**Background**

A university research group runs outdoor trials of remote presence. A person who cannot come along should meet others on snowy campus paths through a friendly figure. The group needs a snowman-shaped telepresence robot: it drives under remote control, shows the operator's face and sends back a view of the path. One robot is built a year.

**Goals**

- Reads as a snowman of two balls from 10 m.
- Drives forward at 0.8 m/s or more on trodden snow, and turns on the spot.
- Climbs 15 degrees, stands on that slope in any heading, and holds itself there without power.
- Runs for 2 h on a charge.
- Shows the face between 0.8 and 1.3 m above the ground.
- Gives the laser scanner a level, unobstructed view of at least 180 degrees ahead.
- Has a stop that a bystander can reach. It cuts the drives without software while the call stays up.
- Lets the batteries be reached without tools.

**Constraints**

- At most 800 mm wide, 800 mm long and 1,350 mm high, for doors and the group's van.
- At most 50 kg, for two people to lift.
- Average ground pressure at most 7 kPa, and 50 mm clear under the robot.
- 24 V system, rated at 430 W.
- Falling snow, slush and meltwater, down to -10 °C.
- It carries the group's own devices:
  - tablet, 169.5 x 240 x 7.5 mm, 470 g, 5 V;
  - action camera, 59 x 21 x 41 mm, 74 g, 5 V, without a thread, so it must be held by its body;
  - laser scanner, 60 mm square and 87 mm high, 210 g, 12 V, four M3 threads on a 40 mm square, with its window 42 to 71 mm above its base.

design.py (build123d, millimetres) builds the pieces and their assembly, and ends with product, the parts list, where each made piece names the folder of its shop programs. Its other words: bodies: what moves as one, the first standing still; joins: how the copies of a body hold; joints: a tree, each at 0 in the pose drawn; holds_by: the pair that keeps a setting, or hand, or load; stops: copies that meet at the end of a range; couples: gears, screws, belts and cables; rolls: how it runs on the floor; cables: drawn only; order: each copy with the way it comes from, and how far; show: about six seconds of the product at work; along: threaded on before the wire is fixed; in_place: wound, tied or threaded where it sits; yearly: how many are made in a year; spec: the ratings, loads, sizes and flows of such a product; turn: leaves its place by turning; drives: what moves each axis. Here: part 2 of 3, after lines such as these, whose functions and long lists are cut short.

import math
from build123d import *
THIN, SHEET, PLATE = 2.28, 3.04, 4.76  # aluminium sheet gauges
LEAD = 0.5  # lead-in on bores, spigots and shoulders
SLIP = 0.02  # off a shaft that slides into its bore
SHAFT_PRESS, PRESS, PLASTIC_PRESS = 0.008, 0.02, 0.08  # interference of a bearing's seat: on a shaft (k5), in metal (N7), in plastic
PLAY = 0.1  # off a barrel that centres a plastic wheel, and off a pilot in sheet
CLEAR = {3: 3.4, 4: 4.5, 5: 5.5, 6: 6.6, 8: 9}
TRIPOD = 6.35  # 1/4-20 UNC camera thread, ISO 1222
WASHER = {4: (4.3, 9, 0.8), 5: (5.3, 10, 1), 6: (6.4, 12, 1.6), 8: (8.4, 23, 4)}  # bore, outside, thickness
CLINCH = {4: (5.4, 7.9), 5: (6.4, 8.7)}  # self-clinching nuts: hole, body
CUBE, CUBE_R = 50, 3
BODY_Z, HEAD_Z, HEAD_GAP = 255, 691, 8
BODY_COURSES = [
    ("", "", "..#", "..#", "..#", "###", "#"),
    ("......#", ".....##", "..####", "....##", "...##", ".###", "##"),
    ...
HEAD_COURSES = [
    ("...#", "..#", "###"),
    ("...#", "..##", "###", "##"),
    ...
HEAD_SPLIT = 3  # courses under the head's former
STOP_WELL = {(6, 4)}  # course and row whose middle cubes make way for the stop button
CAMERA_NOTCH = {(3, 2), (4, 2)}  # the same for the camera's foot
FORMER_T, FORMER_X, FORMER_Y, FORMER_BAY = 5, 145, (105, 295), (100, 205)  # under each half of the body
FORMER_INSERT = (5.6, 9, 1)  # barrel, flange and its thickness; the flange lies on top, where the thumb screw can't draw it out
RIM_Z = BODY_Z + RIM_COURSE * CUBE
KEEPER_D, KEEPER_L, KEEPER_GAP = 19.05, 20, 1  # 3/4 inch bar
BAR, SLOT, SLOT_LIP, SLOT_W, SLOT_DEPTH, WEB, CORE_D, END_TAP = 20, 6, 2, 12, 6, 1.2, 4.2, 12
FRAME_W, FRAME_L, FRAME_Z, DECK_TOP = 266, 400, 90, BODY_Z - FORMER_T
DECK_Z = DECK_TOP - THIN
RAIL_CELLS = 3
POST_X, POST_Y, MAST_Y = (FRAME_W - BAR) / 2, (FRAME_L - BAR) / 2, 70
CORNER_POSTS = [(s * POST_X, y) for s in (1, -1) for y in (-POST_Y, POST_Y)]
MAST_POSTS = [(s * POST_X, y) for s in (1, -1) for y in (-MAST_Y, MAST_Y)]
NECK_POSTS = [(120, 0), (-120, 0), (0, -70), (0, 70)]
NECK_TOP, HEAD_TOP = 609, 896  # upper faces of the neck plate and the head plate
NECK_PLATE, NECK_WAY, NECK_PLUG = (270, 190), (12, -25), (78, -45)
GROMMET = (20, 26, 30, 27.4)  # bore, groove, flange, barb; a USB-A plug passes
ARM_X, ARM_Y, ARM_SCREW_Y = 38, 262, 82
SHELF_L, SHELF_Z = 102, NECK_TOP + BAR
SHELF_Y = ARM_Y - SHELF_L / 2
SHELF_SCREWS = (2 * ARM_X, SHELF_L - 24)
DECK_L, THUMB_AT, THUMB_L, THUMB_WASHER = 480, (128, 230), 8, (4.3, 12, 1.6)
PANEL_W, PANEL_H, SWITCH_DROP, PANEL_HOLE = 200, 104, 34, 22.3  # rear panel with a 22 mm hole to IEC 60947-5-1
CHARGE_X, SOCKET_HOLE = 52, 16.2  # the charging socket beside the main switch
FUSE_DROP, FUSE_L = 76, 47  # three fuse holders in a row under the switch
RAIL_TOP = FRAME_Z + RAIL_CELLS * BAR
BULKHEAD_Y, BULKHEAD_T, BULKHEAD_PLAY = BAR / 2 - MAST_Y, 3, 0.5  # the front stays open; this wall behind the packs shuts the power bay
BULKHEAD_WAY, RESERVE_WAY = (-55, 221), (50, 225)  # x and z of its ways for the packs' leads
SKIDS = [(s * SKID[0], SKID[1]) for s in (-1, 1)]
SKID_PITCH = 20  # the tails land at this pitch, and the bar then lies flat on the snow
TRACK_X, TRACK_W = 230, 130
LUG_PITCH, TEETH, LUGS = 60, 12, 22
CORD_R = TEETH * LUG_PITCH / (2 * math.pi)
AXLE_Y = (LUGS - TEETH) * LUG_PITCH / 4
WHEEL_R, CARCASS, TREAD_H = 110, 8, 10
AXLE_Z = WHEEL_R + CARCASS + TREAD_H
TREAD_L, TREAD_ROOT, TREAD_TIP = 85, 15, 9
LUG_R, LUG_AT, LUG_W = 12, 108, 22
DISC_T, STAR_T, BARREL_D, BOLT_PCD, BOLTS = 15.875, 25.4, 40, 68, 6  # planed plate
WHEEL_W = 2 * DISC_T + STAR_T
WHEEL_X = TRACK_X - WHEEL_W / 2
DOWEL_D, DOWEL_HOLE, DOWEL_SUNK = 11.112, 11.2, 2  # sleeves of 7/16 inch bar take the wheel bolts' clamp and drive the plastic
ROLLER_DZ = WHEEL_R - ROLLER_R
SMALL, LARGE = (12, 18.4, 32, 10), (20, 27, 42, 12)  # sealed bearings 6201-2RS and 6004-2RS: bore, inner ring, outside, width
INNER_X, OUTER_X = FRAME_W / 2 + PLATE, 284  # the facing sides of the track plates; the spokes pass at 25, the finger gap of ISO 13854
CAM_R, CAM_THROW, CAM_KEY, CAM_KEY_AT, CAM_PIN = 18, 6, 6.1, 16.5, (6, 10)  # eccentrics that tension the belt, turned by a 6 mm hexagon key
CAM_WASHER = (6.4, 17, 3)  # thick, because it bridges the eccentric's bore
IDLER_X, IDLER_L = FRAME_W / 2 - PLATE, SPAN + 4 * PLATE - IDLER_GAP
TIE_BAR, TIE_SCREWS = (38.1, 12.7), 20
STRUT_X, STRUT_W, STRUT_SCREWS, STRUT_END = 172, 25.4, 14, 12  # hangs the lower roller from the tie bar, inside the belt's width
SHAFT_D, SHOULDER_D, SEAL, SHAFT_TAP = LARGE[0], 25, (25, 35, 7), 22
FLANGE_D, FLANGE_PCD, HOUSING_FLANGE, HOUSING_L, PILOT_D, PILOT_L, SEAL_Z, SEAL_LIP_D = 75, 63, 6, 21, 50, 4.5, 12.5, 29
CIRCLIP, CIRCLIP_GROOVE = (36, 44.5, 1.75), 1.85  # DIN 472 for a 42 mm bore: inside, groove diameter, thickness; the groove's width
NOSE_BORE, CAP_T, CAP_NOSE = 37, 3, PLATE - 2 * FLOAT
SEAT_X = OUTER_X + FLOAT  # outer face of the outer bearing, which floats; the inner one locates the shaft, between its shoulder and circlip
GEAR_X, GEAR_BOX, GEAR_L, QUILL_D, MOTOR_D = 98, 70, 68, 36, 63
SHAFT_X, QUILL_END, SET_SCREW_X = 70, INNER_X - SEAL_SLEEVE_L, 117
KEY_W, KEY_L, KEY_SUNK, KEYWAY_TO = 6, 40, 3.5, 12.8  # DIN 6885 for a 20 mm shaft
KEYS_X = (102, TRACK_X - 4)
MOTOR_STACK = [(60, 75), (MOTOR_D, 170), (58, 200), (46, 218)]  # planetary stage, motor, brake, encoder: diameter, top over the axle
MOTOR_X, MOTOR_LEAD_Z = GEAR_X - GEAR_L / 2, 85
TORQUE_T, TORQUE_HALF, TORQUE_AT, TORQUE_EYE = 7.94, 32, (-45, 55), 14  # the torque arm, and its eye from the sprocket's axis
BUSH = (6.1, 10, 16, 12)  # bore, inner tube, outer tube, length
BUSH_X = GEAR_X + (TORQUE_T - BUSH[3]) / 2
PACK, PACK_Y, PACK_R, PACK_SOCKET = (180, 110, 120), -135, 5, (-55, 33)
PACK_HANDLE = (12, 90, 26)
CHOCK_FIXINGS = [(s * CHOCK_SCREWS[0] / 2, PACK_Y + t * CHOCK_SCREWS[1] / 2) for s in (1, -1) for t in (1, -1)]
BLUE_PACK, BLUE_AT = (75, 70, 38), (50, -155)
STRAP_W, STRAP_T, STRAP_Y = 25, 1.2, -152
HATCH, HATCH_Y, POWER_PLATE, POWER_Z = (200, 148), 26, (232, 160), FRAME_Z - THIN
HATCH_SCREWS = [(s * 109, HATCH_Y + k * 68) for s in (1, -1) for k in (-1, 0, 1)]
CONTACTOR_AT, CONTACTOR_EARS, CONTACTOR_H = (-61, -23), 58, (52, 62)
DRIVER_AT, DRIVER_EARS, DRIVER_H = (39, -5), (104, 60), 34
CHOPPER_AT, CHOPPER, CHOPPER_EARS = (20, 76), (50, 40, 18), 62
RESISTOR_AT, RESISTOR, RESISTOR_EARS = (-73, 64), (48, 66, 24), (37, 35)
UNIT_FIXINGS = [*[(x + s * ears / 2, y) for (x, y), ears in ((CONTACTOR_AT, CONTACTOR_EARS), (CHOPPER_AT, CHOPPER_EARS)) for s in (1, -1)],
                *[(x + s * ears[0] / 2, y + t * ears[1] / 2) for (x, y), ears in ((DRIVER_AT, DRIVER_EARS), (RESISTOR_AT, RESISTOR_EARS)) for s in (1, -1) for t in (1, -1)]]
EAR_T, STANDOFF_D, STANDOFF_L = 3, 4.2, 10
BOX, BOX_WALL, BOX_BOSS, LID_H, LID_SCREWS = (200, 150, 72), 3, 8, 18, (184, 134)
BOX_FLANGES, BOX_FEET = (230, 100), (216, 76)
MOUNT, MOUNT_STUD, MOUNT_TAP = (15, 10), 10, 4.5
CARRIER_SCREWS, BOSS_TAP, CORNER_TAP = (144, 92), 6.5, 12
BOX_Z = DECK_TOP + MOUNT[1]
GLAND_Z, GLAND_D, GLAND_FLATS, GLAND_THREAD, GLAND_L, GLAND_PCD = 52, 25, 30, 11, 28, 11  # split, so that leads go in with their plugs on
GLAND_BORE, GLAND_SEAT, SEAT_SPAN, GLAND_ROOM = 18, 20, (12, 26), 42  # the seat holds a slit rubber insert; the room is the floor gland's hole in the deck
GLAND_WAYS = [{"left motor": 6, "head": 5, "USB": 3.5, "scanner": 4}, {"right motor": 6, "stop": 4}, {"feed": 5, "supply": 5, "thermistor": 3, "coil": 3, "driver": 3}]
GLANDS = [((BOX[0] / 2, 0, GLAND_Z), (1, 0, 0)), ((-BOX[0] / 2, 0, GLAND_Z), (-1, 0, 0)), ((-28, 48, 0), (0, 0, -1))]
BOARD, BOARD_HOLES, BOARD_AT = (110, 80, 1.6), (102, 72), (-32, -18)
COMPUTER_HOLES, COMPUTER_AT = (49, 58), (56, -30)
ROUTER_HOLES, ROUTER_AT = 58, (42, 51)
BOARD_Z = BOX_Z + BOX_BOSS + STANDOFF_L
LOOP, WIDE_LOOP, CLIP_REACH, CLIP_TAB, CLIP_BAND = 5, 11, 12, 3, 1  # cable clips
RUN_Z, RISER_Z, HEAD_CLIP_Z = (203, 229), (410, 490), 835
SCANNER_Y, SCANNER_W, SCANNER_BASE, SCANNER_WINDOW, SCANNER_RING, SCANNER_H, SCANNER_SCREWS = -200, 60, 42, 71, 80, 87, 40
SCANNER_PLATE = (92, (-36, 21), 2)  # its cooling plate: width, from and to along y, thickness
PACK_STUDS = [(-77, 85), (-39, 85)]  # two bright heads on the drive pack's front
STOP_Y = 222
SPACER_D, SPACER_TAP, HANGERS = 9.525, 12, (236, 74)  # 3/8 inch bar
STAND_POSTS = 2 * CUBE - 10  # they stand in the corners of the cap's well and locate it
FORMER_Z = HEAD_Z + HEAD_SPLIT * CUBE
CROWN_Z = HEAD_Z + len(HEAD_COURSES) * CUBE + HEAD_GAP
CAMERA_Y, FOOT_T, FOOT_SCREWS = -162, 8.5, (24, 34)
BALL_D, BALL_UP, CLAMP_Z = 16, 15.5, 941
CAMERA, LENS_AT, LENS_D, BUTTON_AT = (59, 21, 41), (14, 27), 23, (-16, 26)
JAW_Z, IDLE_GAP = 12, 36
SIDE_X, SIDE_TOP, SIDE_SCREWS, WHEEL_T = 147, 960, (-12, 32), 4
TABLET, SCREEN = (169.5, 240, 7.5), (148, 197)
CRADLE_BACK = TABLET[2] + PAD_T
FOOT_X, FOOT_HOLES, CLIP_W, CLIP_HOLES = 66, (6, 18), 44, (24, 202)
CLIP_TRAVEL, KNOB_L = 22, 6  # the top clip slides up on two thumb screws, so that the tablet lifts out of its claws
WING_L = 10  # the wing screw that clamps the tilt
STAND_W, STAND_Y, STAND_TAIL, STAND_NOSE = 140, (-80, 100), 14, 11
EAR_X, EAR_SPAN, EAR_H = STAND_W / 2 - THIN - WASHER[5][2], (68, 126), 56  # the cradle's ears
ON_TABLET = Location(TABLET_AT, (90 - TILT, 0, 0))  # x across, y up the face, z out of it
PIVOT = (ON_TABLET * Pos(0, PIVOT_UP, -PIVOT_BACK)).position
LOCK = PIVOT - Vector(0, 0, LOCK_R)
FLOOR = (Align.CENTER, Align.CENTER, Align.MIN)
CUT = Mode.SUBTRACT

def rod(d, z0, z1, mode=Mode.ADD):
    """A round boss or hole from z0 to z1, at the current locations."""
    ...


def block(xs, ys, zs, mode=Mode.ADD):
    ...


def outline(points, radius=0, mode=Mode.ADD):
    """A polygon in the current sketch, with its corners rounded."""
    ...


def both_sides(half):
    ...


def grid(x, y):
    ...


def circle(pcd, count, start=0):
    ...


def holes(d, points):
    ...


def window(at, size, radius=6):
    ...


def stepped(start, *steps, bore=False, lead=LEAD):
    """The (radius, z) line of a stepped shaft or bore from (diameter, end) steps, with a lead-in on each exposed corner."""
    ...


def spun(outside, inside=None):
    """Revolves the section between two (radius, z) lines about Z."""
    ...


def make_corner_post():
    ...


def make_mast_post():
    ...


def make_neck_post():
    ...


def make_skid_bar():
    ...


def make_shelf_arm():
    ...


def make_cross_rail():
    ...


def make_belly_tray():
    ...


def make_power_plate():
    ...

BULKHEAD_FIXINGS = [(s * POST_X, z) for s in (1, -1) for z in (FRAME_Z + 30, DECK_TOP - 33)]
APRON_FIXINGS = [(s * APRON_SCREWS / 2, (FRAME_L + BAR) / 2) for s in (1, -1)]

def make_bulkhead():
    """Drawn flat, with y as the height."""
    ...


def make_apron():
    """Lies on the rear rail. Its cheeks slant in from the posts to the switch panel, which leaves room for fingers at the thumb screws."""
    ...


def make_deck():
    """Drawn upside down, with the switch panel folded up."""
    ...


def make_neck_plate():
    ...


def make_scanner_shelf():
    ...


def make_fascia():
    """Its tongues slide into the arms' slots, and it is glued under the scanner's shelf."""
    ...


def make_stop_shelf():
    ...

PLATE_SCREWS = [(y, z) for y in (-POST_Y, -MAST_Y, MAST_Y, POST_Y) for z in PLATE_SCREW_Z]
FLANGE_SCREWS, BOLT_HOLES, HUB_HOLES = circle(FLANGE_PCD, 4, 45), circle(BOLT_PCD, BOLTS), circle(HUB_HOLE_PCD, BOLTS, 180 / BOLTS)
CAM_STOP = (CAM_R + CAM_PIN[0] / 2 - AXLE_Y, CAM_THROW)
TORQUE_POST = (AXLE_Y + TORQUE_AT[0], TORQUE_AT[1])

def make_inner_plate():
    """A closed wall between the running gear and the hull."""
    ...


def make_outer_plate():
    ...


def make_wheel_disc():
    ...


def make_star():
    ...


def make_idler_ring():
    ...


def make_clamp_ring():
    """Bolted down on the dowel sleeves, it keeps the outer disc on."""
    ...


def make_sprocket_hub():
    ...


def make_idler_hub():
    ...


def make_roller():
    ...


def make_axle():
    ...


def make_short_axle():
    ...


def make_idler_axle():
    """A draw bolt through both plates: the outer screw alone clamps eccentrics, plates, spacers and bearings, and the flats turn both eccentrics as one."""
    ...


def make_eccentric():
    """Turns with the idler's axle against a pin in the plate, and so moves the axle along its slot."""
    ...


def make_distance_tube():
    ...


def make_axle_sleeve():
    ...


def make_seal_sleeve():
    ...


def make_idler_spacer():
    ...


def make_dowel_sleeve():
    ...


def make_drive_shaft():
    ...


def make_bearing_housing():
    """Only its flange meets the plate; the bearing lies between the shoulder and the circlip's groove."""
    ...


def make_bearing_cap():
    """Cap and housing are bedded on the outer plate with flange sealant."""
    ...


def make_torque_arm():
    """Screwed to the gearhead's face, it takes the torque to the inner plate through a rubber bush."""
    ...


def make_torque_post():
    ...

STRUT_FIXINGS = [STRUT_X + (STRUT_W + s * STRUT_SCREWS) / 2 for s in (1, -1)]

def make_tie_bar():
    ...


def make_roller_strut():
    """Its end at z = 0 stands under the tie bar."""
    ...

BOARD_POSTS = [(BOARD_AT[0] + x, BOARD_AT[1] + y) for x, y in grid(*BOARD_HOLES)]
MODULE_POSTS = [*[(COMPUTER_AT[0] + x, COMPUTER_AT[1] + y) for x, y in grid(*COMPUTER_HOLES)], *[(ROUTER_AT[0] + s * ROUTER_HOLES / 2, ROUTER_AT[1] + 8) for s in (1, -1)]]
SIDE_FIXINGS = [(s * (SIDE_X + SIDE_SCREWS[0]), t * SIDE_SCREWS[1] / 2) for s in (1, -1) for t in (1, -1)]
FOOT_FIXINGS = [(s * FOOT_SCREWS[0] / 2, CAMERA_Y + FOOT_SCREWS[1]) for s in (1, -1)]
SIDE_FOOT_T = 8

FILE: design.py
# ================================================================ standard parts
def screw(d, length, head, key):
    """head: the (radius, z) line of the head; key: the hexagon socket across its flats."""
    tip, top = min(0.12 * d, 0.6), head[-1][1]
    with BuildPart() as part:
        spun([(d / 2 - tip, -length), (d / 2, tip - length), *head])
        with BuildSketch(Plane.XY.offset(top)):
            RegularPolygon(key / 2, 6, major_radius=False)
        extrude(amount=-0.55 * (top - head[0][1]), mode=CUT)
    return part.part


BUTTON, SOCKET = "ISO7380", "ISO4762"
# Every screw in the frame and the track units is set with medium thread locker.
SCREWS = {
    "Rail screw": (BUTTON, 5, 25), "Tray screw": (BUTTON, 5, 12), "Deck screw": (BUTTON, 5, 12), "Mast screw": (BUTTON, 5, 12), "Neck screw": (BUTTON, 5, 12), "Head screw": (BUTTON, 5, 12),
    "Arm screw": (BUTTON, 5, 8), "Shelf screw": (BUTTON, 5, 8), "Plate screw": (BUTTON, 5, 10), "Cap screw": (BUTTON, 5, 14), "Housing screw": (BUTTON, 5, 10), "Pivot screw": (BUTTON, 5, 12),
    "End screw": (BUTTON, 8, 20), "Axle screw": (BUTTON, 6, 16), "Gearhead screw": (BUTTON, 5, 16), "Wheel bolt": (SOCKET, 6, 75), "Torque screw": (BUTTON, 6, 25), "Strut screw": (SOCKET, 5, 50), "Roller screw": (BUTTON, 6, 35),
    "Former screw": (BUTTON, 4, 16), "Unit screw": (BUTTON, 4, 8), "Chock screw": (BUTTON, 4, 8), "Mount screw": (BUTTON, 4, 6), "Carrier screw": (BUTTON, 4, 8), "Lid screw": (SOCKET, 4, 25),
    "Spacer screw": (BUTTON, 4, 10), "Side screw": (BUTTON, 4, 14), "Foot screw": (BUTTON, 4, 14), "Clip screw": (BUTTON, 5, 8),
    "Hatch screw": (BUTTON, 4, 8), "Bulkhead screw": (BUTTON, 5, 8), "Apron screw": (BUTTON, 5, 8), "Skid screw": (BUTTON, 5, 14), "Keeper screw": (BUTTON, 5, 25),
    "Board screw": (BUTTON, 3, 6), "Pad screw": (BUTTON, 3, 6), "Scanner screw": (BUTTON, 3, 8), "Module screw": (BUTTON, 2.5, 6),
}


def make_screw(name):
    standard, d, length = SCREWS[name]
    if standard == SOCKET:
        r, key = {4: (3.5, 3), 5: (4.25, 4), 6: (5, 5)}[d]
        return screw(d, length, [(d / 2, 0), (r, 0), (r, 0.9 * d), (0.9 * r, d)], key)
    r, key = {2.5: (2.35, 1.5), 3: (2.85, 2), 4: (3.8, 2.5), 5: (4.75, 3), 6: (5.25, 4), 8: (7, 5)}[d]
    high = 0.55 * d
    return screw(d, length, [(d / 2, 0), (r, 0), (r, 0.15 * high), (0.9 * r, 0.4 * high), (0.45 * r, high)], key)


def make_tripod_screw():
    return screw(TRIPOD, 10, [(TRIPOD / 2, -3.45), (6.175, 0)], 4)


def make_set_screw(d, length):
    return screw(d, length, [(d / 2, -0.85 * d), (d / 2, 0)], d / 2)


def thumb_screw(d, length, high):
    with BuildPart() as part:
        spun([(0.4 * d, -length), (d / 2, 0.1 * d - length), (d / 2, 0), (d, 0), (d, 1.5 * d), (2 * d, 1.5 * d), (2 * d, high - LEAD), (2 * d - LEAD, high)])
    return part.part


def make_thumb_screw():
    return thumb_screw(4, THUMB_L, 9.5)


def make_clip_knob():
    return thumb_screw(3, KNOB_L, 7.5)


def make_nut(d, flats, high, collar=0):
    with BuildPart() as nut:
        with BuildSketch():
            RegularPolygon(flats / 2, 6, major_radius=False)
        extrude(amount=high)
        if collar:
            rod(0.9 * flats, high, high + collar)
        Hole(d / 2)
    return nut.part


def make_wing_screw():
    with BuildPart() as part:
        spun([(1.9, -WING_L), (2.5, 0.6 - WING_L), (2.5, 0), (5, 0), (4, 6.5)])
        with BuildSketch(Plane.XZ):
            outline(both_sides([(4, 2.3), (12.5, 11.5), (8.5, 13), (3, 6.5)]))
        extrude(amount=1, both=True)
    return part.part


def make_ring(bore, outside, high, z=0):
    """Washers, inserts and standoffs."""
    with BuildPart() as ring:
        rod(outside, z, z + high)
        Hole(bore / 2)
    return ring.part


def make_clinch_nut(d):
    with BuildPart() as nut:
        rod(CLINCH[d][0], -0.9, 0)
        rod(CLINCH[d][1], 0, 2)
        Hole(d / 2)
    return nut.part


def make_former_insert():
    barrel, rim, thick = FORMER_INSERT
    with BuildPart() as insert:
        rod(barrel, -FORMER_T, -thick)
        rod(rim, -thick, 0)
        Hole(2)
    return insert.part


def make_slot_nut():
    """The profile's face is z = 0, and the slot runs along X. A sprung ball on the slot's floor keeps it where it is put."""
    with BuildPart() as nut:
        with BuildSketch(Plane.YZ.offset(-5)):
            outline(both_sides([(2.9, -0.8), (2.9, -SLOT_LIP), (5, -SLOT_LIP), (5, -3.2), (3, -5.2)]))
        extrude(amount=15)
        Hole(2.5)
        with Locations((6.5, 0, 1.5 - SLOT_DEPTH)):
            Sphere(1.5)
    return nut.part


def make_cam_pin():
    with BuildPart() as pin:
        spun(stepped(0, CAM_PIN, lead=0.6))
    return pin.part


def make_circlip():
    inside, outside, thick = CIRCLIP
    with BuildPart() as ring:
        with BuildSketch():
            Circle(outside / 2)
            Circle(inside / 2, mode=CUT)
            with PolarLocations(inside / 2, 2, -22, 88):
                Circle(2.8)
                Circle(1.25, mode=CUT)
            Rectangle(outside, 7, align=(Align.MIN, Align.CENTER), mode=CUT)
        extrude(amount=thick)
    return ring.part


def make_torque_bush():
    bore, inner, outer, length = BUSH
    with BuildPart() as bush:
        spun(stepped(0, (inner, 1), (outer + PLASTIC_PRESS, length - 1), (inner, length), lead=0.3))
        Hole(bore / 2)
    return bush.part


def make_race(bearing, outer):
    bore, split, outside, width = bearing
    with BuildPart() as ring:
        if outer:
            spun(stepped(0, (outside, width), lead=0.3), [(split / 2, 0), (split / 2, width)])
        else:
            spun([(split / 2, 0), (split / 2, width)], stepped(0, (bore, width), bore=True, lead=0.3))
    return ring.part


def make_lip_seal():
    bore, outside, width = SEAL[0] / 2, SEAL[1] / 2, SEAL[2]
    with BuildPart() as seal:
        spun(stepped(0, (SEAL[1], width), lead=0.3), [(outside - 1.5, 0), (outside - 1.5, width - 1.5), (bore + 2, width - 1.5), (bore + 2, 1), (bore, 1.5), (bore, 2.5), (bore + 1, width)])
    return seal.part


def make_key():
    with BuildPart() as key:
        with BuildSketch(Plane.YZ.offset(SHAFT_D / 2 - KEY_SUNK)):
            SlotOverall(KEY_L, KEY_W, rotation=90)
        extrude(amount=KEY_W)
    return key.part


def make_cable_clip(loop):
    """A cable tie with a screw head; its loop lies along Y."""
    with BuildPart() as clip:
        block((-5, CLIP_REACH - 1), (-5, 5), (0, CLIP_TAB))
        rod(CLEAR[5], 0, CLIP_TAB, CUT)
        with Locations(Plane.XZ * Pos(CLIP_REACH, loop / 2 + CLIP_BAND)):
            rod(loop + 2 * CLIP_BAND, -2.4, 2.4)
            rod(loop, -5, 5, CUT)
    return clip.part


def make_grommet():
    bore, groove, rim, barb = [d / 2 for d in GROMMET]
    with BuildPart() as grommet:
        spun([(groove - 1, -SHEET - 3), (barb, -SHEET), (groove, -SHEET), (groove, 0), (rim, 0), (rim, 2)])
        Hole(bore)
    return grommet.part


GLAND_HOLES = {name: at for ways in GLAND_WAYS for name, at in zip(ways, circle(GLAND_PCD, len(ways)))}


def make_gland():
    """Its halves and cap nut squeeze the insert on to the cables; drawn as one"""
    r = GLAND_D / 2
    with BuildPart() as gland:
        spun([(r - 1, -GLAND_THREAD), (r, 1 - GLAND_THREAD), (r, 8), (r + 2, 8), (r + 2, GLAND_L - 4), (r - 1, GLAND_L)])
        with BuildSketch():
            RegularPolygon(GLAND_FLATS / 2, 6, major_radius=False)
        extrude(amount=5)
        Hole(GLAND_BORE / 2)
        rod(GLAND_SEAT, *SEAT_SPAN, CUT)
    return gland.part


def make_gland_insert(ways):
    """Drawn as squeezed: it seals and grips each cable over its whole length."""
    with BuildPart() as insert:
        rod(GLAND_SEAT, *SEAT_SPAN)
        for name, d in ways.items():
            with Locations(GLAND_HOLES[name]):
                rod(d, *SEAT_SPAN, CUT)
    return insert.part


# ================================================================ bought units
def on_belt(run):
    """The place on the wheels' centre line, and the outward direction, so far along the belt from its rear."""
    bend, straight = math.pi * CORD_R, 2 * AXLE_Y
    half, run = divmod((run + bend / 2) % (2 * (bend + straight)), bend + straight)
    turn = math.degrees(min(run, bend) / CORD_R) - 90
    return Rot(Z=180 * half) * Pos(AXLE_Y - max(run - bend, 0), 0) * Rot(Z=turn)


def make_track():
    root = WHEEL_R + CARCASS - 1
    with BuildPart() as bar:
        with BuildSketch():
            outline([(root, -TREAD_ROOT / 2), (AXLE_Z, -TREAD_TIP / 2), (AXLE_Z, TREAD_TIP / 2), (root, TREAD_ROOT / 2)])
        extrude(amount=TREAD_L / 2, both=True)
        chamfer(bar.faces().sort_by(Axis.X)[-1].edges().filter_by(Axis.Y), 5)
    with BuildPart() as lug:
        with Locations((LUG_AT, 0)):
            Cylinder(LUG_R, LUG_W)
        chamfer(lug.edges().filter_by(GeomType.CIRCLE), 3)  # leads it in between the discs
        block((WHEEL_R + 2, AXLE_Z), (-LUG_W, LUG_W), (-LUG_W, LUG_W), CUT)
    with BuildPart() as track:
        with BuildSketch():
            SlotCenterToCenter(2 * AXLE_Y, 2 * (WHEEL_R + CARCASS))
            SlotCenterToCenter(2 * AXLE_Y, 2 * WHEEL_R, mode=CUT)
        extrude(amount=TRACK_W / 2, both=True)
        with Locations(*[on_belt(k * LUG_PITCH) for k in range(LUGS)]):
            add(lug.part)
        with Locations(*[on_belt((k + 0.5) * LUG_PITCH / 2) * Pos(Z=(-1) ** k * (TRACK_W - TREAD_L) / 2) for k in range(2 * LUGS)]):
            add(bar.part)
    return track.part


def make_gearmotor():
    """Its face is z = 0, and the motor stands along +x."""
    with BuildPart() as case:
        with BuildSketch():
            RectangleRounded(GEAR_BOX, GEAR_BOX, 6)
        extrude(amount=-GEAR_L)
        rod(PILOT_D - SLIP, 0, 3)
        with Locations(Plane.YZ * Pos(0, -GEAR_L / 2)):
            for (d, top), low in zip(MOTOR_STACK, [GEAR_BOX / 2, *[top for _, top in MOTOR_STACK]]):
                rod(d, low, top)
        block((MOTOR_LEAD_Z - 8, MOTOR_LEAD_Z + 8), (-12, 12), (-10, 4))  # sealed power plug
        back, (_, low), (brake, high) = -GEAR_L / 2, *MOTOR_STACK[1:3]
        block((low + 8, low + 20), (-6, 6), (back - brake / 2 - 1, back))
        block((low + 8, high + 40), (-6, 6), (back - brake / 2 - 4, back - brake / 2 - 1))  # the brake's release lever
        block((high + 2, high + 16), (-10, 10), (back - brake / 2 - 1, back))  # its switch, which opens as the lever leaves its rest
        rod(QUILL_D + PLAY, -GEAR_L, 3, CUT)
        with Locations(*FLANGE_SCREWS):
            rod(5, -12, 0, CUT)
    return case.part


def make_gearmotor_shaft():
    """The hollow output, with a keyway and a set screw in its collar."""
    end = QUILL_END - GEAR_X
    with BuildPart() as quill:
        spun(stepped(-GEAR_L, (QUILL_D, end)), stepped(-GEAR_L, (SHAFT_D, end), bore=True))
        block((0, KEYWAY_TO), (-KEY_W / 2, KEY_W / 2), (-GEAR_L, end), CUT)
        with Locations(Plane.YZ * Pos(0, SET_SCREW_X - GEAR_X)):
            rod(6, KEYWAY_TO, QUILL_D, CUT)
    return quill.part


def pack(size, socket_at, socket):
    with BuildPart() as part:
        Box(*size, align=FLOOR)
        fillet(part.edges().filter_by(Axis.Z), PACK_R)
        with Locations(socket_at):
            Box(*socket, align=FLOOR)  # keyed plug
    return part.part


def make_drive_pack():
    wide, long, high = PACK_HANDLE
    with BuildPart() as part:
        add(pack(PACK, (*PACK_SOCKET, PACK[2]), (34, 24, 13)))
        with BuildSketch(Plane.YZ * Pos(0, PACK[2])):
            RectangleRounded(long, 2 * high, 10)
            RectangleRounded(long - 12, 2 * high - 12, 4, mode=CUT)
        extrude(amount=wide / 2, both=True)  # lifting handle
        with Locations(*[Plane.XZ.offset(PACK[1] / 2) * Pos(at) for at in PACK_STUDS]):
            rod(6, 0, 2)
    return part.part


def make_electronics_pack():
    return pack(BLUE_PACK, (0, BLUE_PACK[1] / 2 + 6, 10), (16, 14, 9))


def make_strap():
    """Runs round both packs and under the tray."""
    side, left, right = PACK[0] / 2, BLUE_AT[0] - BLUE_PACK[0] / 2, BLUE_AT[0] + BLUE_PACK[0] / 2
    top = PACK[2] + BLUE_PACK[2]
    with BuildSketch() as bundle:
        outline([(-side, -THIN), (side, -THIN), (side, PACK[2]), (right, top), (left, top), (-side, PACK[2])])
    with BuildPart() as strap:
        with BuildSketch(Plane.XZ):
            offset(bundle.sketch, STRAP_T)
            add(bundle.sketch, mode=CUT)
            with Locations(Location((-side, PACK[2]), math.degrees(math.atan2(top - PACK[2], left + side))) * Pos(side / 2, STRAP_T / 2)):
                Rectangle(34, 7, align=(Align.CENTER, Align.MIN))  # cam buckle, on top under the deck's window
        extrude(amount=STRAP_W / 2, both=True)
    return strap.part


def make_fuse_holder(d):
    """The fuse comes out with the screw cap; the panel's face is z = 0."""
    r = d / 2
    with BuildPart() as holder:
        spun([(r - 1, -FUSE_L), (r - 1, -13), (r, -12), (r, 0), (r + 3, 0), (r + 3, 3), (r + 1, 3), (r + 1, 17), (r, 18)])
    return holder.part


def make_brake_chopper():
    with BuildPart() as chopper:
        with BuildSketch():
            SlotCenterToCenter(CHOPPER_EARS, 14)
            holes(CLEAR[4], [(s * CHOPPER_EARS / 2, 0) for s in (1, -1)])
        extrude(amount=EAR_T)
        Box(*CHOPPER, align=FLOOR)
    return chopper.part


def make_brake_resistor():
    wide, long, high = RESISTOR
    with BuildPart() as resistor:
        with BuildSketch():
            Rectangle(wide, long)
            holes(CLEAR[4], grid(*RESISTOR_EARS))
        extrude(amount=EAR_T)
        Box(26, long, high - 4, align=FLOOR)
        with GridLocations(6, 0, 5, 1):
            Box(2, long, high, align=FLOOR)  # fins
    return resistor.part


def make_contactor():
    with BuildPart() as contactor:
        with BuildSketch():
            SlotCenterToCenter(CONTACTOR_EARS, 14)
            holes(CLEAR[4], [(s * CONTACTOR_EARS / 2, 0) for s in (1, -1)])
        extrude(amount=EAR_T)
        rod(44, 0, CONTACTOR_H[0])
        with GridLocations(22, 0, 2, 1):
            rod(12, *CONTACTOR_H)  # studs under their boots
    return contactor.part


def make_motor_driver():
    with BuildPart() as driver:
        with BuildSketch():
            RectangleRounded(DRIVER_EARS[0] + 12, DRIVER_EARS[1] + 20, 4)
            holes(CLEAR[4], grid(*DRIVER_EARS))
        extrude(amount=EAR_T)
        block((-44, 44), (-40, 40), (0, 18))
        with GridLocations(8, 0, 11, 1):
            block((-1, 1), (-26, 20), (18, 30))  # fins
        block((-44, 44), (23, 40), (18, DRIVER_H))  # gasketed cover over the power terminals, with a seal round each lead
        block((-12, 12), (-40, -31), (18, 26))  # sealed signal plug
    return driver.part


def make_operator(head, panel):
    """The knob of a 22 mm panel switch; the panel's face is z = 0."""
    with BuildPart() as knob:
        spun([(11, -panel - 10), (11, 0), *head])
    return knob.part


def make_stop_button():
    return make_operator([(15, 0), (15, 8), (10, 10), (10, 16), (20, 18), (20, 25), (16, 29), (8, 31)], SHEET)


def make_switch_knob():
    with BuildPart() as knob:
        add(make_operator([(22, 0), (22, 6), (18, 10)], THIN))
        block((-5, 5), (-20, 20), (6, 24))
    return knob.part


def make_contact_block(side, deep):
    with BuildPart() as part:
        with BuildSketch():
            RectangleRounded(side, side, 4)
        extrude(amount=-deep)
        rod(22, -11, 0, CUT)
    return part.part


def make_neck_plug():
    with BuildPart() as plug:
        spun([(7, -22), (8, -20), (8, 0), (10, 0), (10, 16), (8, 18), (7, 34), (5, 38)])
    return plug.part


def make_charge_socket():
    """Drawn with its cap on; the panel's face is z = 0."""
    with BuildPart() as socket:
        spun([(7, -16), (8, -14), (8, 0), (11, 0), (11, 3), (10, 3), (10, 13), (9, 14)])
    return socket.part


def make_rubber_mount():
    with BuildPart() as mount:
        rod(MOUNT[0], 0, MOUNT[1])
        rod(4, 0, MOUNT_TAP, CUT)
        rod(4, MOUNT[1], MOUNT[1] + MOUNT_STUD)
    return mount.part


def make_box():
    """As sold, with plain walls and mounting flanges; three of its M25 knock-outs are opened."""
    with BuildPart() as box:
        with BuildSketch():
            RectangleRounded(*BOX[:2], 8)
        extrude(amount=BOX[2])
        offset(amount=-BOX_WALL, openings=box.faces().sort_by(Axis.Z)[-1])
        with GridLocations(*LID_SCREWS, 2, 2):
            rod(12, 0, BOX[2])
            rod(4, BOX[2] - CORNER_TAP, BOX[2], CUT)
        with GridLocations(*CARRIER_SCREWS, 2, 2):
            rod(12, 0, BOX_BOSS)
            rod(4, BOX_BOSS - BOSS_TAP, BOX_BOSS, CUT)
        with Locations(*[Plane(at, z_dir=way) for at, way in GLANDS]):
            rod(GLAND_D + LEAD, -BOX_WALL, 0, CUT)
        with BuildSketch():
            RectangleRounded(*BOX_FLANGES, 5)
            Rectangle(*BOX[:2], mode=CUT)
            holes(CLEAR[4], grid(*BOX_FEET))
        extrude(amount=BOX_WALL)
    return box.part


def make_lid():
    with BuildPart() as lid:
        with BuildSketch():
            RectangleRounded(*BOX[:2], 8)
        extrude(amount=LID_H)
        offset(amount=-BOX_WALL, openings=lid.faces().sort_by(Axis.Z)[0])
        with GridLocations(*LID_SCREWS, 2, 2):
            rod(12, 0, LID_H)
            rod(CLEAR[4], 0, LID_H, CUT)
    return lid.part


def make_computer():
    with BuildPart() as computer:
        with BuildSketch():
            with Locations((0, 10)):
                RectangleRounded(56, 85, 3)
            holes(2.7, grid(*COMPUTER_HOLES))
        extrude(amount=1.6)
        with Locations((0, 44)), GridLocations(16, 0, 3, 1):
            block((-7, 7), (-9, 9), (0, 17))  # USB and network sockets
        block((-10, 10), (-14, 6), (0, 10))  # heat sink
        block((22, 27), (-24, 24), (0, 10))  # pin header
    return computer.part


def make_router():
    with BuildPart() as router:
        with BuildSketch():
            RectangleRounded(ROUTER_HOLES + 8, 28, 2)
            holes(2.7, [(s * ROUTER_HOLES / 2, 8) for s in (1, -1)])
        extrude(amount=1.6)
        block((-4, 22), (-12, 12), (0, 5))  # radio
        block((-32, -16), (-14, 2), (0, 13))  # network socket
    return router.part


def make_scanner():
    with BuildPart() as scanner:
        with BuildSketch() as plan:
            Rectangle(SCANNER_W, SCANNER_W)
            chamfer(plan.vertices(), 5)
        extrude(amount=SCANNER_BASE)
        chamfer(scanner.faces().sort_by(Axis.Z)[-1].edges(), 2)
        spun([(26, SCANNER_BASE), (24, SCANNER_WINDOW)])
        block((-SCANNER_PLATE[0] / 2, SCANNER_PLATE[0] / 2), SCANNER_PLATE[1], (0, SCANNER_PLATE[2]))
        with GridLocations(SCANNER_SCREWS, SCANNER_SCREWS, 2, 2):
            rod(3, 0, 7, CUT)
    return scanner.part


def scanner_top(low, high, edge):
    with BuildPart() as part:
        with BuildSketch(Plane.XY.offset(low)):
            Circle(SCANNER_W / 2 - 2)
            with PolarLocations(SCANNER_W / 2 - 3, 4, 45):
                Circle(6)  # screw lugs
        extrude(amount=high - low)
        if edge:
            chamfer(part.faces().sort_by(Axis.Z)[-1].edges(), edge)
            with PolarLocations(SCANNER_W / 2 - 3, 4, 45):
                rod(6, high - 3, high, CUT)
                rod(4.5, high - 3, high - 1)  # sunk screw heads
    return part.part


def make_scanner_flange():
    return scanner_top(SCANNER_WINDOW, SCANNER_RING, 0)


def make_scanner_lid():
    return scanner_top(SCANNER_RING, SCANNER_H, 1.5)


def make_ball_head():
    with BuildPart() as head:
        spun([(12, 0), (13, 1), (13, 14), (12, 18), (9, 20)])
        with Locations(Plane.YZ * Pos(0, 9)):
            rod(6, 0, 22)
        block((20, 42), (-2.5, 2.5), (2, 16))  # wing screw
        with Locations((0, 0, BALL_UP)):
            Sphere(BALL_D / 2 + 0.03, mode=CUT)
        rod(BALL_D - 2, BALL_UP, 20, CUT)
        with BuildSketch(Plane.XZ * Pos(0, 20)):
            SlotOverall(BALL_D, 8, rotation=90)
        extrude(amount=BALL_D, mode=CUT)  # notch for the stud
        rod(TRIPOD, 0, 6, CUT)
    return head.part


def thumb_wheel(top):
    spun([(14, top - WHEEL_T), (15, top - WHEEL_T + 1), (15, top - 1), (14, top)])
    rod(TRIPOD, top, top + 5)


def make_ball_stud():
    top = CLAMP_Z - HEAD_TOP - FOOT_T - BALL_UP
    with BuildPart() as stud:
        Sphere(BALL_D / 2)
        rod(7, 0, top - 1)
        thumb_wheel(top)
    return stud.part


def make_wheel_stud():
    with BuildPart() as stud:
        rod(TRIPOD, -7, 1)
        thumb_wheel(WHEEL_T)
    return stud.part


def make_clamp():
    """The fixed jaw and spine of a spring clamp; the jaws open toward -y."""
    with BuildPart() as clamp:
        with BuildSketch(Plane.YZ):
            outline([(-23, JAW_Z), (-23, JAW_Z - 3), (-8, 5), (20, 5), (20, JAW_Z), (10, JAW_Z), (10, JAW_Z + IDLE_GAP), (-4, JAW_Z + IDLE_GAP), (-4, JAW_Z)])
            window((6.5, JAW_Z + IDLE_GAP / 2), (4, IDLE_GAP - 4), 1)  # between the spine and the jaw's guide
        extrude(amount=15, both=True)
        rod(14, 0, 5)
        rod(TRIPOD, 0, 7, CUT)
    return clamp.part


def make_clamp_jaw():
    """Its gripping face is z = 0."""
    with BuildPart() as jaw:
        with BuildSketch(Plane.YZ):
            outline([(-21, 0), (10, 0), (10, -30), (20, -30), (20, -6), (16, 3), (-21, 3)])
        extrude(amount=11, both=True)
        rod(10, 3, 10)
    return jaw.part


def make_camera():
    with BuildPart() as camera:
        Box(*CAMERA, align=FLOOR)
        fillet(camera.edges().filter_by(Axis.Y), 3)
        with Locations(Plane.XZ.offset(CAMERA[1] / 2)):
            with Locations(BUTTON_AT):
                rod(13, -1, 0, CUT)
                rod(10, -1, 0.5)  # power button in its ring
    return camera.part


def make_lens():
    with BuildPart() as lens:
        spun([(LENS_D / 2, 0), (LENS_D / 2, 6), (LENS_D / 2 - 1.5, 7.5), (7.5, 7.5), (7, 6), (4, 7.5)])
    return lens.part


def make_tablet():
    with BuildPart() as tablet:
        with BuildSketch():
            RectangleRounded(*TABLET[:2], 9, align=(Align.CENTER, Align.MIN))
        extrude(amount=-TABLET[2])
        with Locations((0, TABLET[1] / 2)):
            block((-SCREEN[0] / 2, SCREEN[0] / 2), (-SCREEN[1] / 2, SCREEN[1] / 2), (-1, 0), CUT)
        with Locations((0, 11)):
            rod(11, -0.5, 0, CUT)  # home button
        with Locations((0, TABLET[1] - 11)):
            rod(3, -0.5, 0, CUT)  # front camera
    return tablet.part


def make_screen():
    with BuildPart() as screen:
        with Locations((0, TABLET[1] / 2, -1)):
            Box(*SCREEN, 1, align=FLOOR)
    return screen.part


# ================================================================ places
SIDES = (1, -1)  # left, right
X, Y, Z = Vector(1, 0, 0), Vector(0, 1, 0), Vector(0, 0, 1)


def facing(point, way, along=None):
    """A place whose z axis points that way, and whose x axis is upright where it can be."""
    return Location(Plane(point, x_dir=along or (X if abs(Vector(way).Z) > 0.9 else Z), z_dir=way))


def up(points, z, along=None):
    return [facing((x, y, z), Z, along) for x, y in points]


def down(points, z, along=None):
    return [facing((x, y, z), -Z, along) for x, y in points]


def outward(x, points, way=1, turn=0):
    """On both sides, left first: at (y, z) points, facing out (way 1) or in (-1)."""
    return [facing((s * x, y, z), X * (s * way)) * Rot(Z=turn) for s in SIDES for y, z in points]


def around(centre, offsets):
    return [(centre[0] + b, centre[1] + a) for a, b in offsets]


def courses(maps, front_gaps=(), rear_gaps=(), kind="#"):
    """(course, column, row) of each cube; column and row count half cubes from the middle."""
    return [(k, sx * (2 * i + 1), sy * (2 * j + 1)) for k, rows in enumerate(maps) for sy, gaps in ((-1, front_gaps), (1, rear_gaps)) for j, row in enumerate(rows)
            for i, mark in enumerate(row) for sx in SIDES if mark == kind and not (i == 0 and (k, j) in gaps)]


BODY_CUBES, HEAD_CUBES = courses(BODY_COURSES, rear_gaps=STOP_WELL), courses(HEAD_COURSES, front_gaps=CAMERA_NOTCH)
BACKING_CUBES = courses(BODY_COURSES, kind="o")
SPROCKET, IDLER = (AXLE_Y, AXLE_Z), (-AXLE_Y, AXLE_Z)
ROLLERS = [(0, AXLE_Z - ROLLER_DZ), (0, AXLE_Z + ROLLER_DZ)]
AXLES, TIE_ENDS = [IDLER, *ROLLERS], [(0, AXLE_Z + s * TIE_SCREWS / 2) for s in SIDES]
WHEEL_BOLTS = around(SPROCKET, BOLT_HOLES) + around(IDLER, BOLT_HOLES)
BUSH_AT, CAM_PIN_AT = [(y, AXLE_Z + z) for y, z in (TORQUE_POST, CAM_STOP)]
ON_INNER_PLATE, ON_OUTER_PLATE, CAM_X = [ROLLERS[1], *TIE_ENDS], [*ROLLERS, *TIE_ENDS], OUTER_X + 2 * PLATE
RAIL_FIXINGS = [(s * POST_X, FRAME_Z + BAR * (k + 0.5)) for s in SIDES for k in range(RAIL_CELLS)]
SHELF_FIXINGS = [(x, s * SHELF_Y + y) for s in (-1, 1) for x, y in grid(*SHELF_SCREWS)]
THUMBS = [(s * THUMB_AT[0], t * THUMB_AT[1]) for t in (-1, 1) for s in SIDES]
PAD_FIXINGS, KNOB_FIXINGS = [(s * FOOT_X, y) for s in SIDES for y in FOOT_HOLES], [(s * CLIP_HOLES[0] / 2, CLIP_HOLES[1]) for s in SIDES]
SWITCH = Vector(0, DECK_L / 2, DECK_TOP - SWITCH_DROP)
CHARGE = SWITCH + X * CHARGE_X
FUSE_Z = DECK_TOP - FUSE_DROP
MAIN_FUSE, *SMALL_FUSES = [Vector(k * CHARGE_X, SWITCH.Y, FUSE_Z) for k in (-1, 0, 1)]  # drive, feed, reserve
KEEPERS = [(y, RIM_Z + KEEPER_GAP + KEEPER_D / 2) for y in (-MAST_Y, MAST_Y)]
SCANNER = Pos(0, SCANNER_Y, SHELF_Z + SHEET)
BALL = Vector(0, CAMERA_Y, HEAD_TOP + FOOT_T + BALL_UP)
ON_CAMERA = Pos(0, CAMERA_Y - 4 - CAMERA[1] / 2, CLAMP_Z + JAW_Z)
CLAMPS = [Pos(0, CAMERA_Y, CLAMP_Z), *[Location((s * SIDE_X, 0, SIDE_TOP + WHEEL_T), 90 * s) for s in SIDES]]
SHELF_TOP = SHELF_Z + SHEET
# Cable clips: where the screw enters a post, the way that face looks, and the way from the screw to the loop.
CLIPS = [*[((BAR / 2 - POST_X, y, z - CLIP_REACH), X, Z) for z in RUN_Z for y in (MAST_Y, POST_Y)],
         *[((s * FRAME_W / 2, -s * MAST_Y, z), X * s, Y) for s in SIDES for z in RISER_Z],
         *[((s * BAR / 2, NECK_POSTS[2][1], HEAD_CLIP_Z), X * s, -Y) for s in SIDES]]
WIDE_CLIPS = [*[((POST_X - BAR / 2, y, z - CLIP_REACH), -X, Z) for z in RUN_Z for y in (MAST_Y, POST_Y)], *[((FRAME_W / 2, MAST_Y, z), X, -Y) for z in RISER_Z]]


def plates(near, far, y=0):
    """Flat pieces that stand alike on both sides."""
    return [facing((x, y, AXLE_Z), X, Y) for x in (near, -far)]


def in_body(cells):
    return [Pos(i * CUBE / 2, j * CUBE / 2, BODY_Z + (k + 0.5) * CUBE) for k, i, j in cells]


def on_pivot(x, point, way=1):
    return facing((x, point.Y, point.Z), X * math.copysign(1, x * way))

PLACES = {
    "Belly tray": [Pos(Z=FRAME_Z - THIN)],
    "Corner post": up(CORNER_POSTS, FRAME_Z),
    "Mast post": up(MAST_POSTS, FRAME_Z),
    "Neck post": up(NECK_POSTS, NECK_TOP),
    "Cross rail": [facing((0, s * (FRAME_L + BAR) / 2, FRAME_Z + RAIL_CELLS * BAR / 2), X, Y) for s in (-1, 1)],
    "Rail nut": [facing((x, s * FRAME_L / 2, z), Y * s) for s in (-1, 1) for x, z in RAIL_FIXINGS],
    "Rail screw": [facing((x, s * (FRAME_L / 2 + BAR), z), Y * s) for s in (-1, 1) for x, z in RAIL_FIXINGS],
    "Tray screw": down(CORNER_POSTS + MAST_POSTS, FRAME_Z - THIN),
    "Deck": [Location((0, 0, DECK_TOP), (0, 180, 0))],
    "Deck screw": up(CORNER_POSTS, DECK_TOP),
    "Neck plate": [Pos(Z=NECK_TOP - SHEET)],
    "Mast screw": up(MAST_POSTS, NECK_TOP),
    "Neck screw": down(NECK_POSTS, NECK_TOP - SHEET),
    "Shelf arm": [facing((s * ARM_X, 0, NECK_TOP + BAR / 2), Y) for s in SIDES],
    "Arm nut": down(grid(2 * ARM_X, 2 * ARM_SCREW_Y), NECK_TOP, Y),
    "Arm screw": down(grid(2 * ARM_X, 2 * ARM_SCREW_Y), NECK_TOP - SHEET),
    "Shelf nut": up(SHELF_FIXINGS, SHELF_Z, Y),
    "Shelf screw": up(SHELF_FIXINGS, SHELF_TOP),
    "Scanner shelf": [Pos(0, -SHELF_Y, SHELF_Z)],
    "Stop shelf": [Pos(0, SHELF_Y, SHELF_Z)],
    "Fascia": [Pos(0, -ARM_Y, NECK_TOP + BAR / 2)],
    "Bulkhead": [facing((0, BULKHEAD_Y + BULKHEAD_T, 0), -Y, X)],
    "Bulkhead nut": [facing((x, BULKHEAD_Y, z), Y) for x, z in BULKHEAD_FIXINGS],
    "Bulkhead screw": [facing((x, BULKHEAD_Y + BULKHEAD_T, z), Y) for x, z in BULKHEAD_FIXINGS],
    "Apron": [Pos(Z=RAIL_TOP)],
    "Apron nut": up(APRON_FIXINGS, RAIL_TOP),
    "Apron washer": up(APRON_FIXINGS, RAIL_TOP + THIN),
    "Apron screw": up(APRON_FIXINGS, RAIL_TOP + THIN + WASHER[5][2]),
    "Skid bar": [facing((-FRAME_W / 2, y, z), X) * Rot(Z=math.copysign(SKID_PITCH, y)) for y, z in SKIDS],
    "Skid screw": outward(INNER_X, SKIDS),

    "Inner plate": plates(FRAME_W / 2, INNER_X),
    "Plate nut": outward(FRAME_W / 2, PLATE_SCREWS),
    "Plate screw": outward(INNER_X, PLATE_SCREWS),
    "Outer plate": plates(OUTER_X, OUTER_X + PLATE),
    "Track": plates(TRACK_X, TRACK_X),
    "Bearing housing": outward(INNER_X, [SPROCKET]) + outward(OUTER_X, [SPROCKET], -1),
    "Housing screw": outward(FRAME_W / 2, around(SPROCKET, FLANGE_SCREWS), -1),
    "Lip seal": outward(INNER_X + SEAL_Z, [SPROCKET]) + outward(OUTER_X - SEAL_Z, [SPROCKET], -1),
    "Shaft bearing": outward(INNER_X, [SPROCKET]) + outward(SEAT_X, [SPROCKET], -1),
    "Circlip": outward(INNER_X, [SPROCKET], -1),
    "Bearing cap": outward(OUTER_X + PLATE, [SPROCKET], -1),
    "Cap screw": outward(OUTER_X + PLATE + CAP_T, around(SPROCKET, FLANGE_SCREWS)),
    "Drive shaft": outward(SHAFT_X, [SPROCKET]),
    "Hub key": [place for x in KEYS_X for place in outward(x, [SPROCKET])],
    "Seal sleeve": outward(WHEEL_X + WHEEL_W, [SPROCKET]) + outward(QUILL_END, [SPROCKET]),
    "End washer": outward(SEAT_X, [SPROCKET]),
    "End screw": outward(SEAT_X + WASHER[8][2], [SPROCKET]),
    "Gearmotor": outward(GEAR_X, [SPROCKET]),
    "Set screw": up([(s * SET_SCREW_X, AXLE_Y) for s in SIDES], AXLE_Z + SHAFT_D / 2 - KEY_SUNK + KEY_W + 6),
    "Torque arm": plates(GEAR_X, GEAR_X + TORQUE_T, AXLE_Y),
    "Gearhead screw": outward(GEAR_X + TORQUE_T, around(SPROCKET, FLANGE_SCREWS)),
    "Torque bush": outward(BUSH_X, [BUSH_AT]),
    "Torque post": outward(FRAME_W / 2, [BUSH_AT], -1),
    "Torque screw": outward(BUSH_X, [BUSH_AT], -1),
    "Sprocket hub": outward(WHEEL_X, [SPROCKET]),
    "Idler hub": outward(WHEEL_X, [IDLER]),
    "Wheel disc": [place for wheel in (SPROCKET, IDLER) for x in (WHEEL_X, TRACK_X + STAR_T / 2) for place in outward(x, [wheel])],
    "Star": outward(WHEEL_X + DISC_T, [SPROCKET]),
    "Idler ring": outward(WHEEL_X + DISC_T, [IDLER]),
    "Dowel sleeve": outward(WHEEL_X - DOWEL_SUNK, WHEEL_BOLTS),
    "Clamp ring": outward(WHEEL_X + WHEEL_W, [SPROCKET, IDLER]),
    "Wheel bolt": outward(WHEEL_X + WHEEL_W + SHEET, WHEEL_BOLTS),
    "Roller": outward(WHEEL_X, ROLLERS),
    "Axle": outward(INNER_X, ROLLERS[1:]),
    "Short axle": outward(STRUT_X + STRUT_W, ROLLERS[:1]),
    "Idler axle": outward(IDLER_X, [IDLER]),
    "Idler spacer": outward(INNER_X, [IDLER]),
    "Eccentric": outward(IDLER_X, [IDLER]) + outward(OUTER_X + PLATE, [IDLER]),
    "Cam pin": outward(INNER_X, [CAM_PIN_AT], -1) + outward(OUTER_X, [CAM_PIN_AT]),
    "Cam washer": outward(IDLER_X, [IDLER], -1) + outward(CAM_X, [IDLER]),
    "Wheel bearing": outward(WHEEL_X, AXLES) + outward(WHEEL_X + WHEEL_W, AXLES, -1),
    "Distance tube": outward(WHEEL_X + SMALL[3], AXLES),
    "Axle sleeve": outward(WHEEL_X + WHEEL_W, AXLES),
    "Axle washer": outward(FRAME_W / 2, ON_INNER_PLATE, -1) + outward(OUTER_X + PLATE, ON_OUTER_PLATE) + outward(INNER_X, [BUSH_AT]) + outward(STRUT_X, ROLLERS[:1], -1),
    "Axle screw": outward(FRAME_W / 2 - WASHER[6][2], ON_INNER_PLATE, -1) + outward(OUTER_X + PLATE + WASHER[6][2], ON_OUTER_PLATE) + outward(INNER_X + WASHER[6][2], [BUSH_AT])
                  + outward(IDLER_X - CAM_WASHER[2], [IDLER], -1) + outward(CAM_X + CAM_WASHER[2], [IDLER]),
    "Roller screw": outward(STRUT_X - WASHER[6][2], ROLLERS[:1], -1),
    "Tie bar": outward(INNER_X, [(0, AXLE_Z)]),
    "Roller strut": down([(s * (STRUT_X + STRUT_W / 2), 0) for s in SIDES], AXLE_Z - TIE_BAR[0] / 2),
    "Strut screw": up([(s * x, 0) for s in SIDES for x in STRUT_FIXINGS], AXLE_Z + TIE_BAR[0] / 2),

    "Pack chock": [Location((0, PACK_Y, FRAME_Z), turn) for turn in (0, 180)],
    "Chock screw": down(CHOCK_FIXINGS, FRAME_Z - THIN),
    "Drive pack": [Pos(0, PACK_Y, FRAME_Z)],
    "Electronics pack": [Pos(*BLUE_AT, FRAME_Z + PACK[2])],
    "Strap": [Pos(0, STRAP_Y, FRAME_Z)],
    "Fuse holder": [facing(MAIN_FUSE, Y)],
    "Fuse nut": [facing(MAIN_FUSE - Y * THIN, -Y, X)],
    "Electronics fuse": [facing(at, Y) for at in SMALL_FUSES],
    "Power plate": [Pos(Z=POWER_Z - THIN)],
    "Hatch nut": up(HATCH_SCREWS, FRAME_Z),
    "Hatch screw": down(HATCH_SCREWS, POWER_Z - THIN),
    "Contactor": up([CONTACTOR_AT], POWER_Z),
    "Motor driver": up([DRIVER_AT], POWER_Z),
    "Brake chopper": up([CHOPPER_AT], POWER_Z),
    "Brake resistor": up([RESISTOR_AT], POWER_Z),
    "Clinch nut": down(UNIT_FIXINGS, POWER_Z - THIN),
    "Unit screw": up(UNIT_FIXINGS, POWER_Z + EAR_T),
    "Switch knob": [facing(SWITCH, Y)],
    "Main switch": [facing(SWITCH - Y * THIN, Y)],
    "Stop button": [Pos(0, STOP_Y, SHELF_TOP)],
    "Stop contacts": [Pos(0, STOP_Y, SHELF_Z)],
    "Neck plug": up([NECK_PLUG], NECK_TOP),
    "Charge socket": [facing(CHARGE, Y)],
    "Plug nut": [*down([NECK_PLUG], NECK_TOP - SHEET), *[facing(at - Y * THIN, -Y, X) for at in (CHARGE, *SMALL_FUSES)]],
    "Rubber mount": up(grid(*BOX_FEET), DECK_TOP),
    "Mount screw": down(grid(*BOX_FEET), DECK_Z),
    "Mount nut": up(grid(*BOX_FEET), BOX_Z + BOX_WALL, Y),
    "Box": [Pos(Z=BOX_Z)],
    "Gland": [facing(Vector(at) + Z * BOX_Z, way) for at, way in GLANDS],
    "Gland nut": [facing(Vector(at) + Z * BOX_Z - Vector(way) * BOX_WALL, -Vector(way)) for at, way in GLANDS],
    "Lid": [Pos(Z=BOX_Z + BOX[2])],
    "Lid screw": up(grid(*LID_SCREWS), BOX_Z + BOX[2] + LID_H),
    "Board carrier": [Pos(Z=BOX_Z + BOX_BOSS)],
    "Carrier screw": up(grid(*CARRIER_SCREWS), BOX_Z + BOX_BOSS + THIN),
    "Board standoff": up(BOARD_POSTS, BOX_Z + BOX_BOSS),
    "Module standoff": up(MODULE_POSTS, BOX_Z + BOX_BOSS),
    "Control board": up([BOARD_AT], BOARD_Z),
    "Computer": up([COMPUTER_AT], BOARD_Z),
    "Router": up([ROUTER_AT], BOARD_Z),
    "Board screw": up(BOARD_POSTS, BOARD_Z + BOARD[2]),
    "Module screw": up(MODULE_POSTS, BOARD_Z + BOARD[2]),
    "Cable clip": [facing(*clip) for clip in CLIPS],
    "Wide clip": [facing(*clip) for clip in WIDE_CLIPS],
    "Clip nut": [facing(at, way) for at, way, _ in CLIPS + WIDE_CLIPS],
    "Clip screw": [facing(Vector(at) + way * CLIP_TAB, way) for at, way, _ in CLIPS + WIDE_CLIPS],
    "Grommet": [*up([NECK_WAY], NECK_TOP), facing((BULKHEAD_WAY[0], BULKHEAD_Y, BULKHEAD_WAY[1]), -Y)],
    "Scanner": [SCANNER],
    "Scanner screw": down([(x, SCANNER_Y + y) for x, y in grid(SCANNER_SCREWS, SCANNER_SCREWS)], SHELF_Z),

    "Backing cube": in_body(BACKING_CUBES),
    "Cube": in_body(BODY_CUBES) + [Pos(i * CUBE / 2, j * CUBE / 2, HEAD_Z + (k + 0.5) * CUBE + HEAD_GAP * (k >= HEAD_SPLIT)) for k, i, j in HEAD_CUBES],
    "Body former": [Location((0, 0, DECK_TOP), turn) for turn in (180, 0)],
    "Neck former": [Location((0, 0, RIM_Z - FORMER_T), turn) for turn in (180, 0)] + [Location((0, 0, RIM_Z), turn) for turn in ((180, 0, 0), (0, 180, 0))],
    "Keeper": outward(FRAME_W / 2, KEEPERS),
    "Keeper screw": outward(FRAME_W / 2 + KEEPER_L, KEEPERS),
    "Former insert": up(THUMBS, BODY_Z),
    "Thumb washer": down(THUMBS, DECK_Z),
    "Thumb screw": down(THUMBS, DECK_Z - THUMB_WASHER[2]),
    "Head former": [Pos(Z=FORMER_Z)],
    "Head plate": [Pos(Z=HEAD_TOP - SHEET)],
    "Head nut": down(SIDE_FIXINGS + FOOT_FIXINGS, HEAD_TOP - SHEET),
    "Head screw": up(NECK_POSTS, HEAD_TOP),
    "Hanger": up(grid(*HANGERS), FORMER_Z + HEAD_GAP),
    "Former washer": down(grid(*HANGERS), FORMER_Z),
    "Former screw": down(grid(*HANGERS), FORMER_Z - WASHER[4][2]),
    "Stand post": up(grid(STAND_POSTS, STAND_POSTS), HEAD_TOP),
    "Spacer screw": up(grid(*HANGERS), HEAD_TOP) + down(grid(STAND_POSTS, STAND_POSTS), HEAD_TOP - SHEET) + up(grid(STAND_POSTS, STAND_POSTS), CROWN_Z + THIN),
    "Side mount": [Location((s * SIDE_X, 0, HEAD_TOP), 90 - 90 * s) for s in SIDES],
    "Side screw": up(SIDE_FIXINGS, HEAD_TOP + SIDE_FOOT_T),
    "Tripod insert": up([(s * SIDE_X, 0) for s in SIDES], SIDE_TOP),
    "Camera foot": [Pos(0, CAMERA_Y, HEAD_TOP)],
    "Foot screw": up(FOOT_FIXINGS, HEAD_TOP + FOOT_T),
    "Tripod screw": down([(0, CAMERA_Y)], HEAD_TOP + 3.5),
    "Ball head": [Pos(BALL - Z * BALL_UP)],
    "Ball stud": [Pos(BALL)],
    "Clamp": CLAMPS,
    "Clamp jaw": [clamp * Pos(Z=JAW_Z + gap) for clamp, gap in zip(CLAMPS, (CAMERA[2], IDLE_GAP, IDLE_GAP))],
    "Camera": [ON_CAMERA],
    "Lens": [ON_CAMERA * facing((LENS_AT[0], -CAMERA[1] / 2, LENS_AT[1]), -Y)],
    "Stand": [Pos(Z=CROWN_Z)],
    "Cradle": [ON_TABLET * Location((0, 0, -CRADLE_BACK), (0, 180, 0))],
    "Tablet": [ON_TABLET],
    "Pad insert": [ON_TABLET * place for place in down(PAD_FIXINGS + KNOB_FIXINGS, -CRADLE_BACK)],
    "Pad screw": [ON_TABLET * place for place in down(PAD_FIXINGS, -CRADLE_BACK - THIN)],
    "Clip knob": [ON_TABLET * place for place in down(KNOB_FIXINGS, -CRADLE_BACK - THIN)],
    "Pivot screw": [on_pivot(s * STAND_W / 2, PIVOT) for s in SIDES],
    "Pivot nut": [on_pivot(s * (EAR_X - THIN), PIVOT, -1) for s in SIDES],
    "Friction washer": [on_pivot(EAR_X, PIVOT), on_pivot(-EAR_X, PIVOT), on_pivot(-EAR_X, LOCK)],
    "Lock nut": [on_pivot(THIN - EAR_X, LOCK, -1)],
    "Lock washer": [on_pivot(-STAND_W / 2, LOCK)],
    "Wing screw": [on_pivot(-STAND_W / 2 - WASHER[5][2], LOCK)],
}
# Pieces that share another's places.
PLACES |= {name: PLACES[other] for name, other in {
    "Shaft bearing race": "Shaft bearing", "Wheel bearing race": "Wheel bearing", "Gearmotor shaft": "Gearmotor", "Scanner flange": "Scanner", "Keeper nut": "Keeper",
    "Scanner lid": "Scanner", "Wheel stud": "Tripod insert", "Screen": "Tablet", "Left foot": "Tablet", "Right foot": "Tablet", "Top clip": "Tablet"}.items()}
GLAND_INSERTS = ("Left gland insert", "Right gland insert", "Floor gland insert")
PLACES |= {name: [place] for name, place in zip(GLAND_INSERTS, PLACES["Gland"])}


def placed(name, piece):
    return [place * piece for place in PLACES[name]]


if __name__ == "__main__":
    slot_nut = make_slot_nut()
    assembly = Compound(children=[
        *placed("Belly tray", make_belly_tray()),  # Belly tray
        *placed("Corner post", make_corner_post()),  # Corner post
        *placed("Mast post", make_mast_post()),  # Mast post
        *placed("Neck post", make_neck_post()),  # Neck post
        *placed("Cross rail", make_cross_rail()),  # Cross rail
        *placed("Deck", make_deck()),  # Deck
        *placed("Neck plate", make_neck_plate()),  # Neck plate
        *placed("Shelf arm", make_shelf_arm()),  # Shelf arm
        *placed("Scanner shelf", make_scanner_shelf()),  # Scanner shelf
        *placed("Stop shelf", make_stop_shelf()),  # Stop shelf
        *placed("Fascia", make_fascia()),  # Fascia
        *placed("Bulkhead", make_bulkhead()),  # Bulkhead
        *placed("Apron", make_apron()),  # Apron
        *placed("Power plate", make_power_plate()),  # Power plate
        *placed("Skid bar", make_skid_bar()),  # Skid bar
        *placed("Inner plate", make_inner_plate()),  # Inner plate
        *placed("Outer plate", make_outer_plate()),  # Outer plate
        *placed("Track", make_track()),  # Track
        *placed("Bearing housing", make_bearing_housing()),  # Bearing housing
        *placed("Lip seal", make_lip_seal()),  # Lip seal
        *placed("Bearing cap", make_bearing_cap()),  # Bearing cap
        *placed("Drive shaft", make_drive_shaft()),  # Drive shaft
        *placed("Seal sleeve", make_seal_sleeve()),  # Seal sleeve
        *placed("Torque arm", make_torque_arm()),  # Torque arm
        *placed("Torque post", make_torque_post()),  # Torque post
        *placed("Torque bush", make_torque_bush()),  # Torque bush
        *placed("Gearmotor", make_gearmotor()),  # Gearmotor
        *placed("Gearmotor shaft", make_gearmotor_shaft()),  # Gearmotor shaft
        *placed("Circlip", make_circlip()),  # Circlip
        *placed("Set screw", make_set_screw(6, 6)),  # Set screw
        *placed("Sprocket hub", make_sprocket_hub()),  # Sprocket hub
        *placed("Idler hub", make_idler_hub()),  # Idler hub
        *placed("Wheel disc", make_wheel_disc()),  # Wheel disc
        *placed("Star", make_star()),  # Star
        *placed("Idler ring", make_idler_ring()),  # Idler ring
        *placed("Roller", make_roller()),  # Roller
        *placed("Axle", make_axle()),  # Axle
        *placed("Distance tube", make_distance_tube()),  # Distance tube
        *placed("Axle sleeve", make_axle_sleeve()),  # Axle sleeve
        *placed("Short axle", make_short_axle()),  # Short axle
        *placed("Idler axle", make_idler_axle()),  # Idler axle
        *placed("Idler spacer", make_idler_spacer()),  # Idler spacer
        *placed("Eccentric", make_eccentric()),  # Eccentric
        *placed("Cam pin", make_cam_pin()),  # Cam pin
        *placed("Dowel sleeve", make_dowel_sleeve()),  # Dowel sleeve
        *placed("Clamp ring", make_clamp_ring()),  # Clamp ring
        *placed("Tie bar", make_tie_bar()),  # Tie bar
        *placed("Roller strut", make_roller_strut()),  # Roller strut
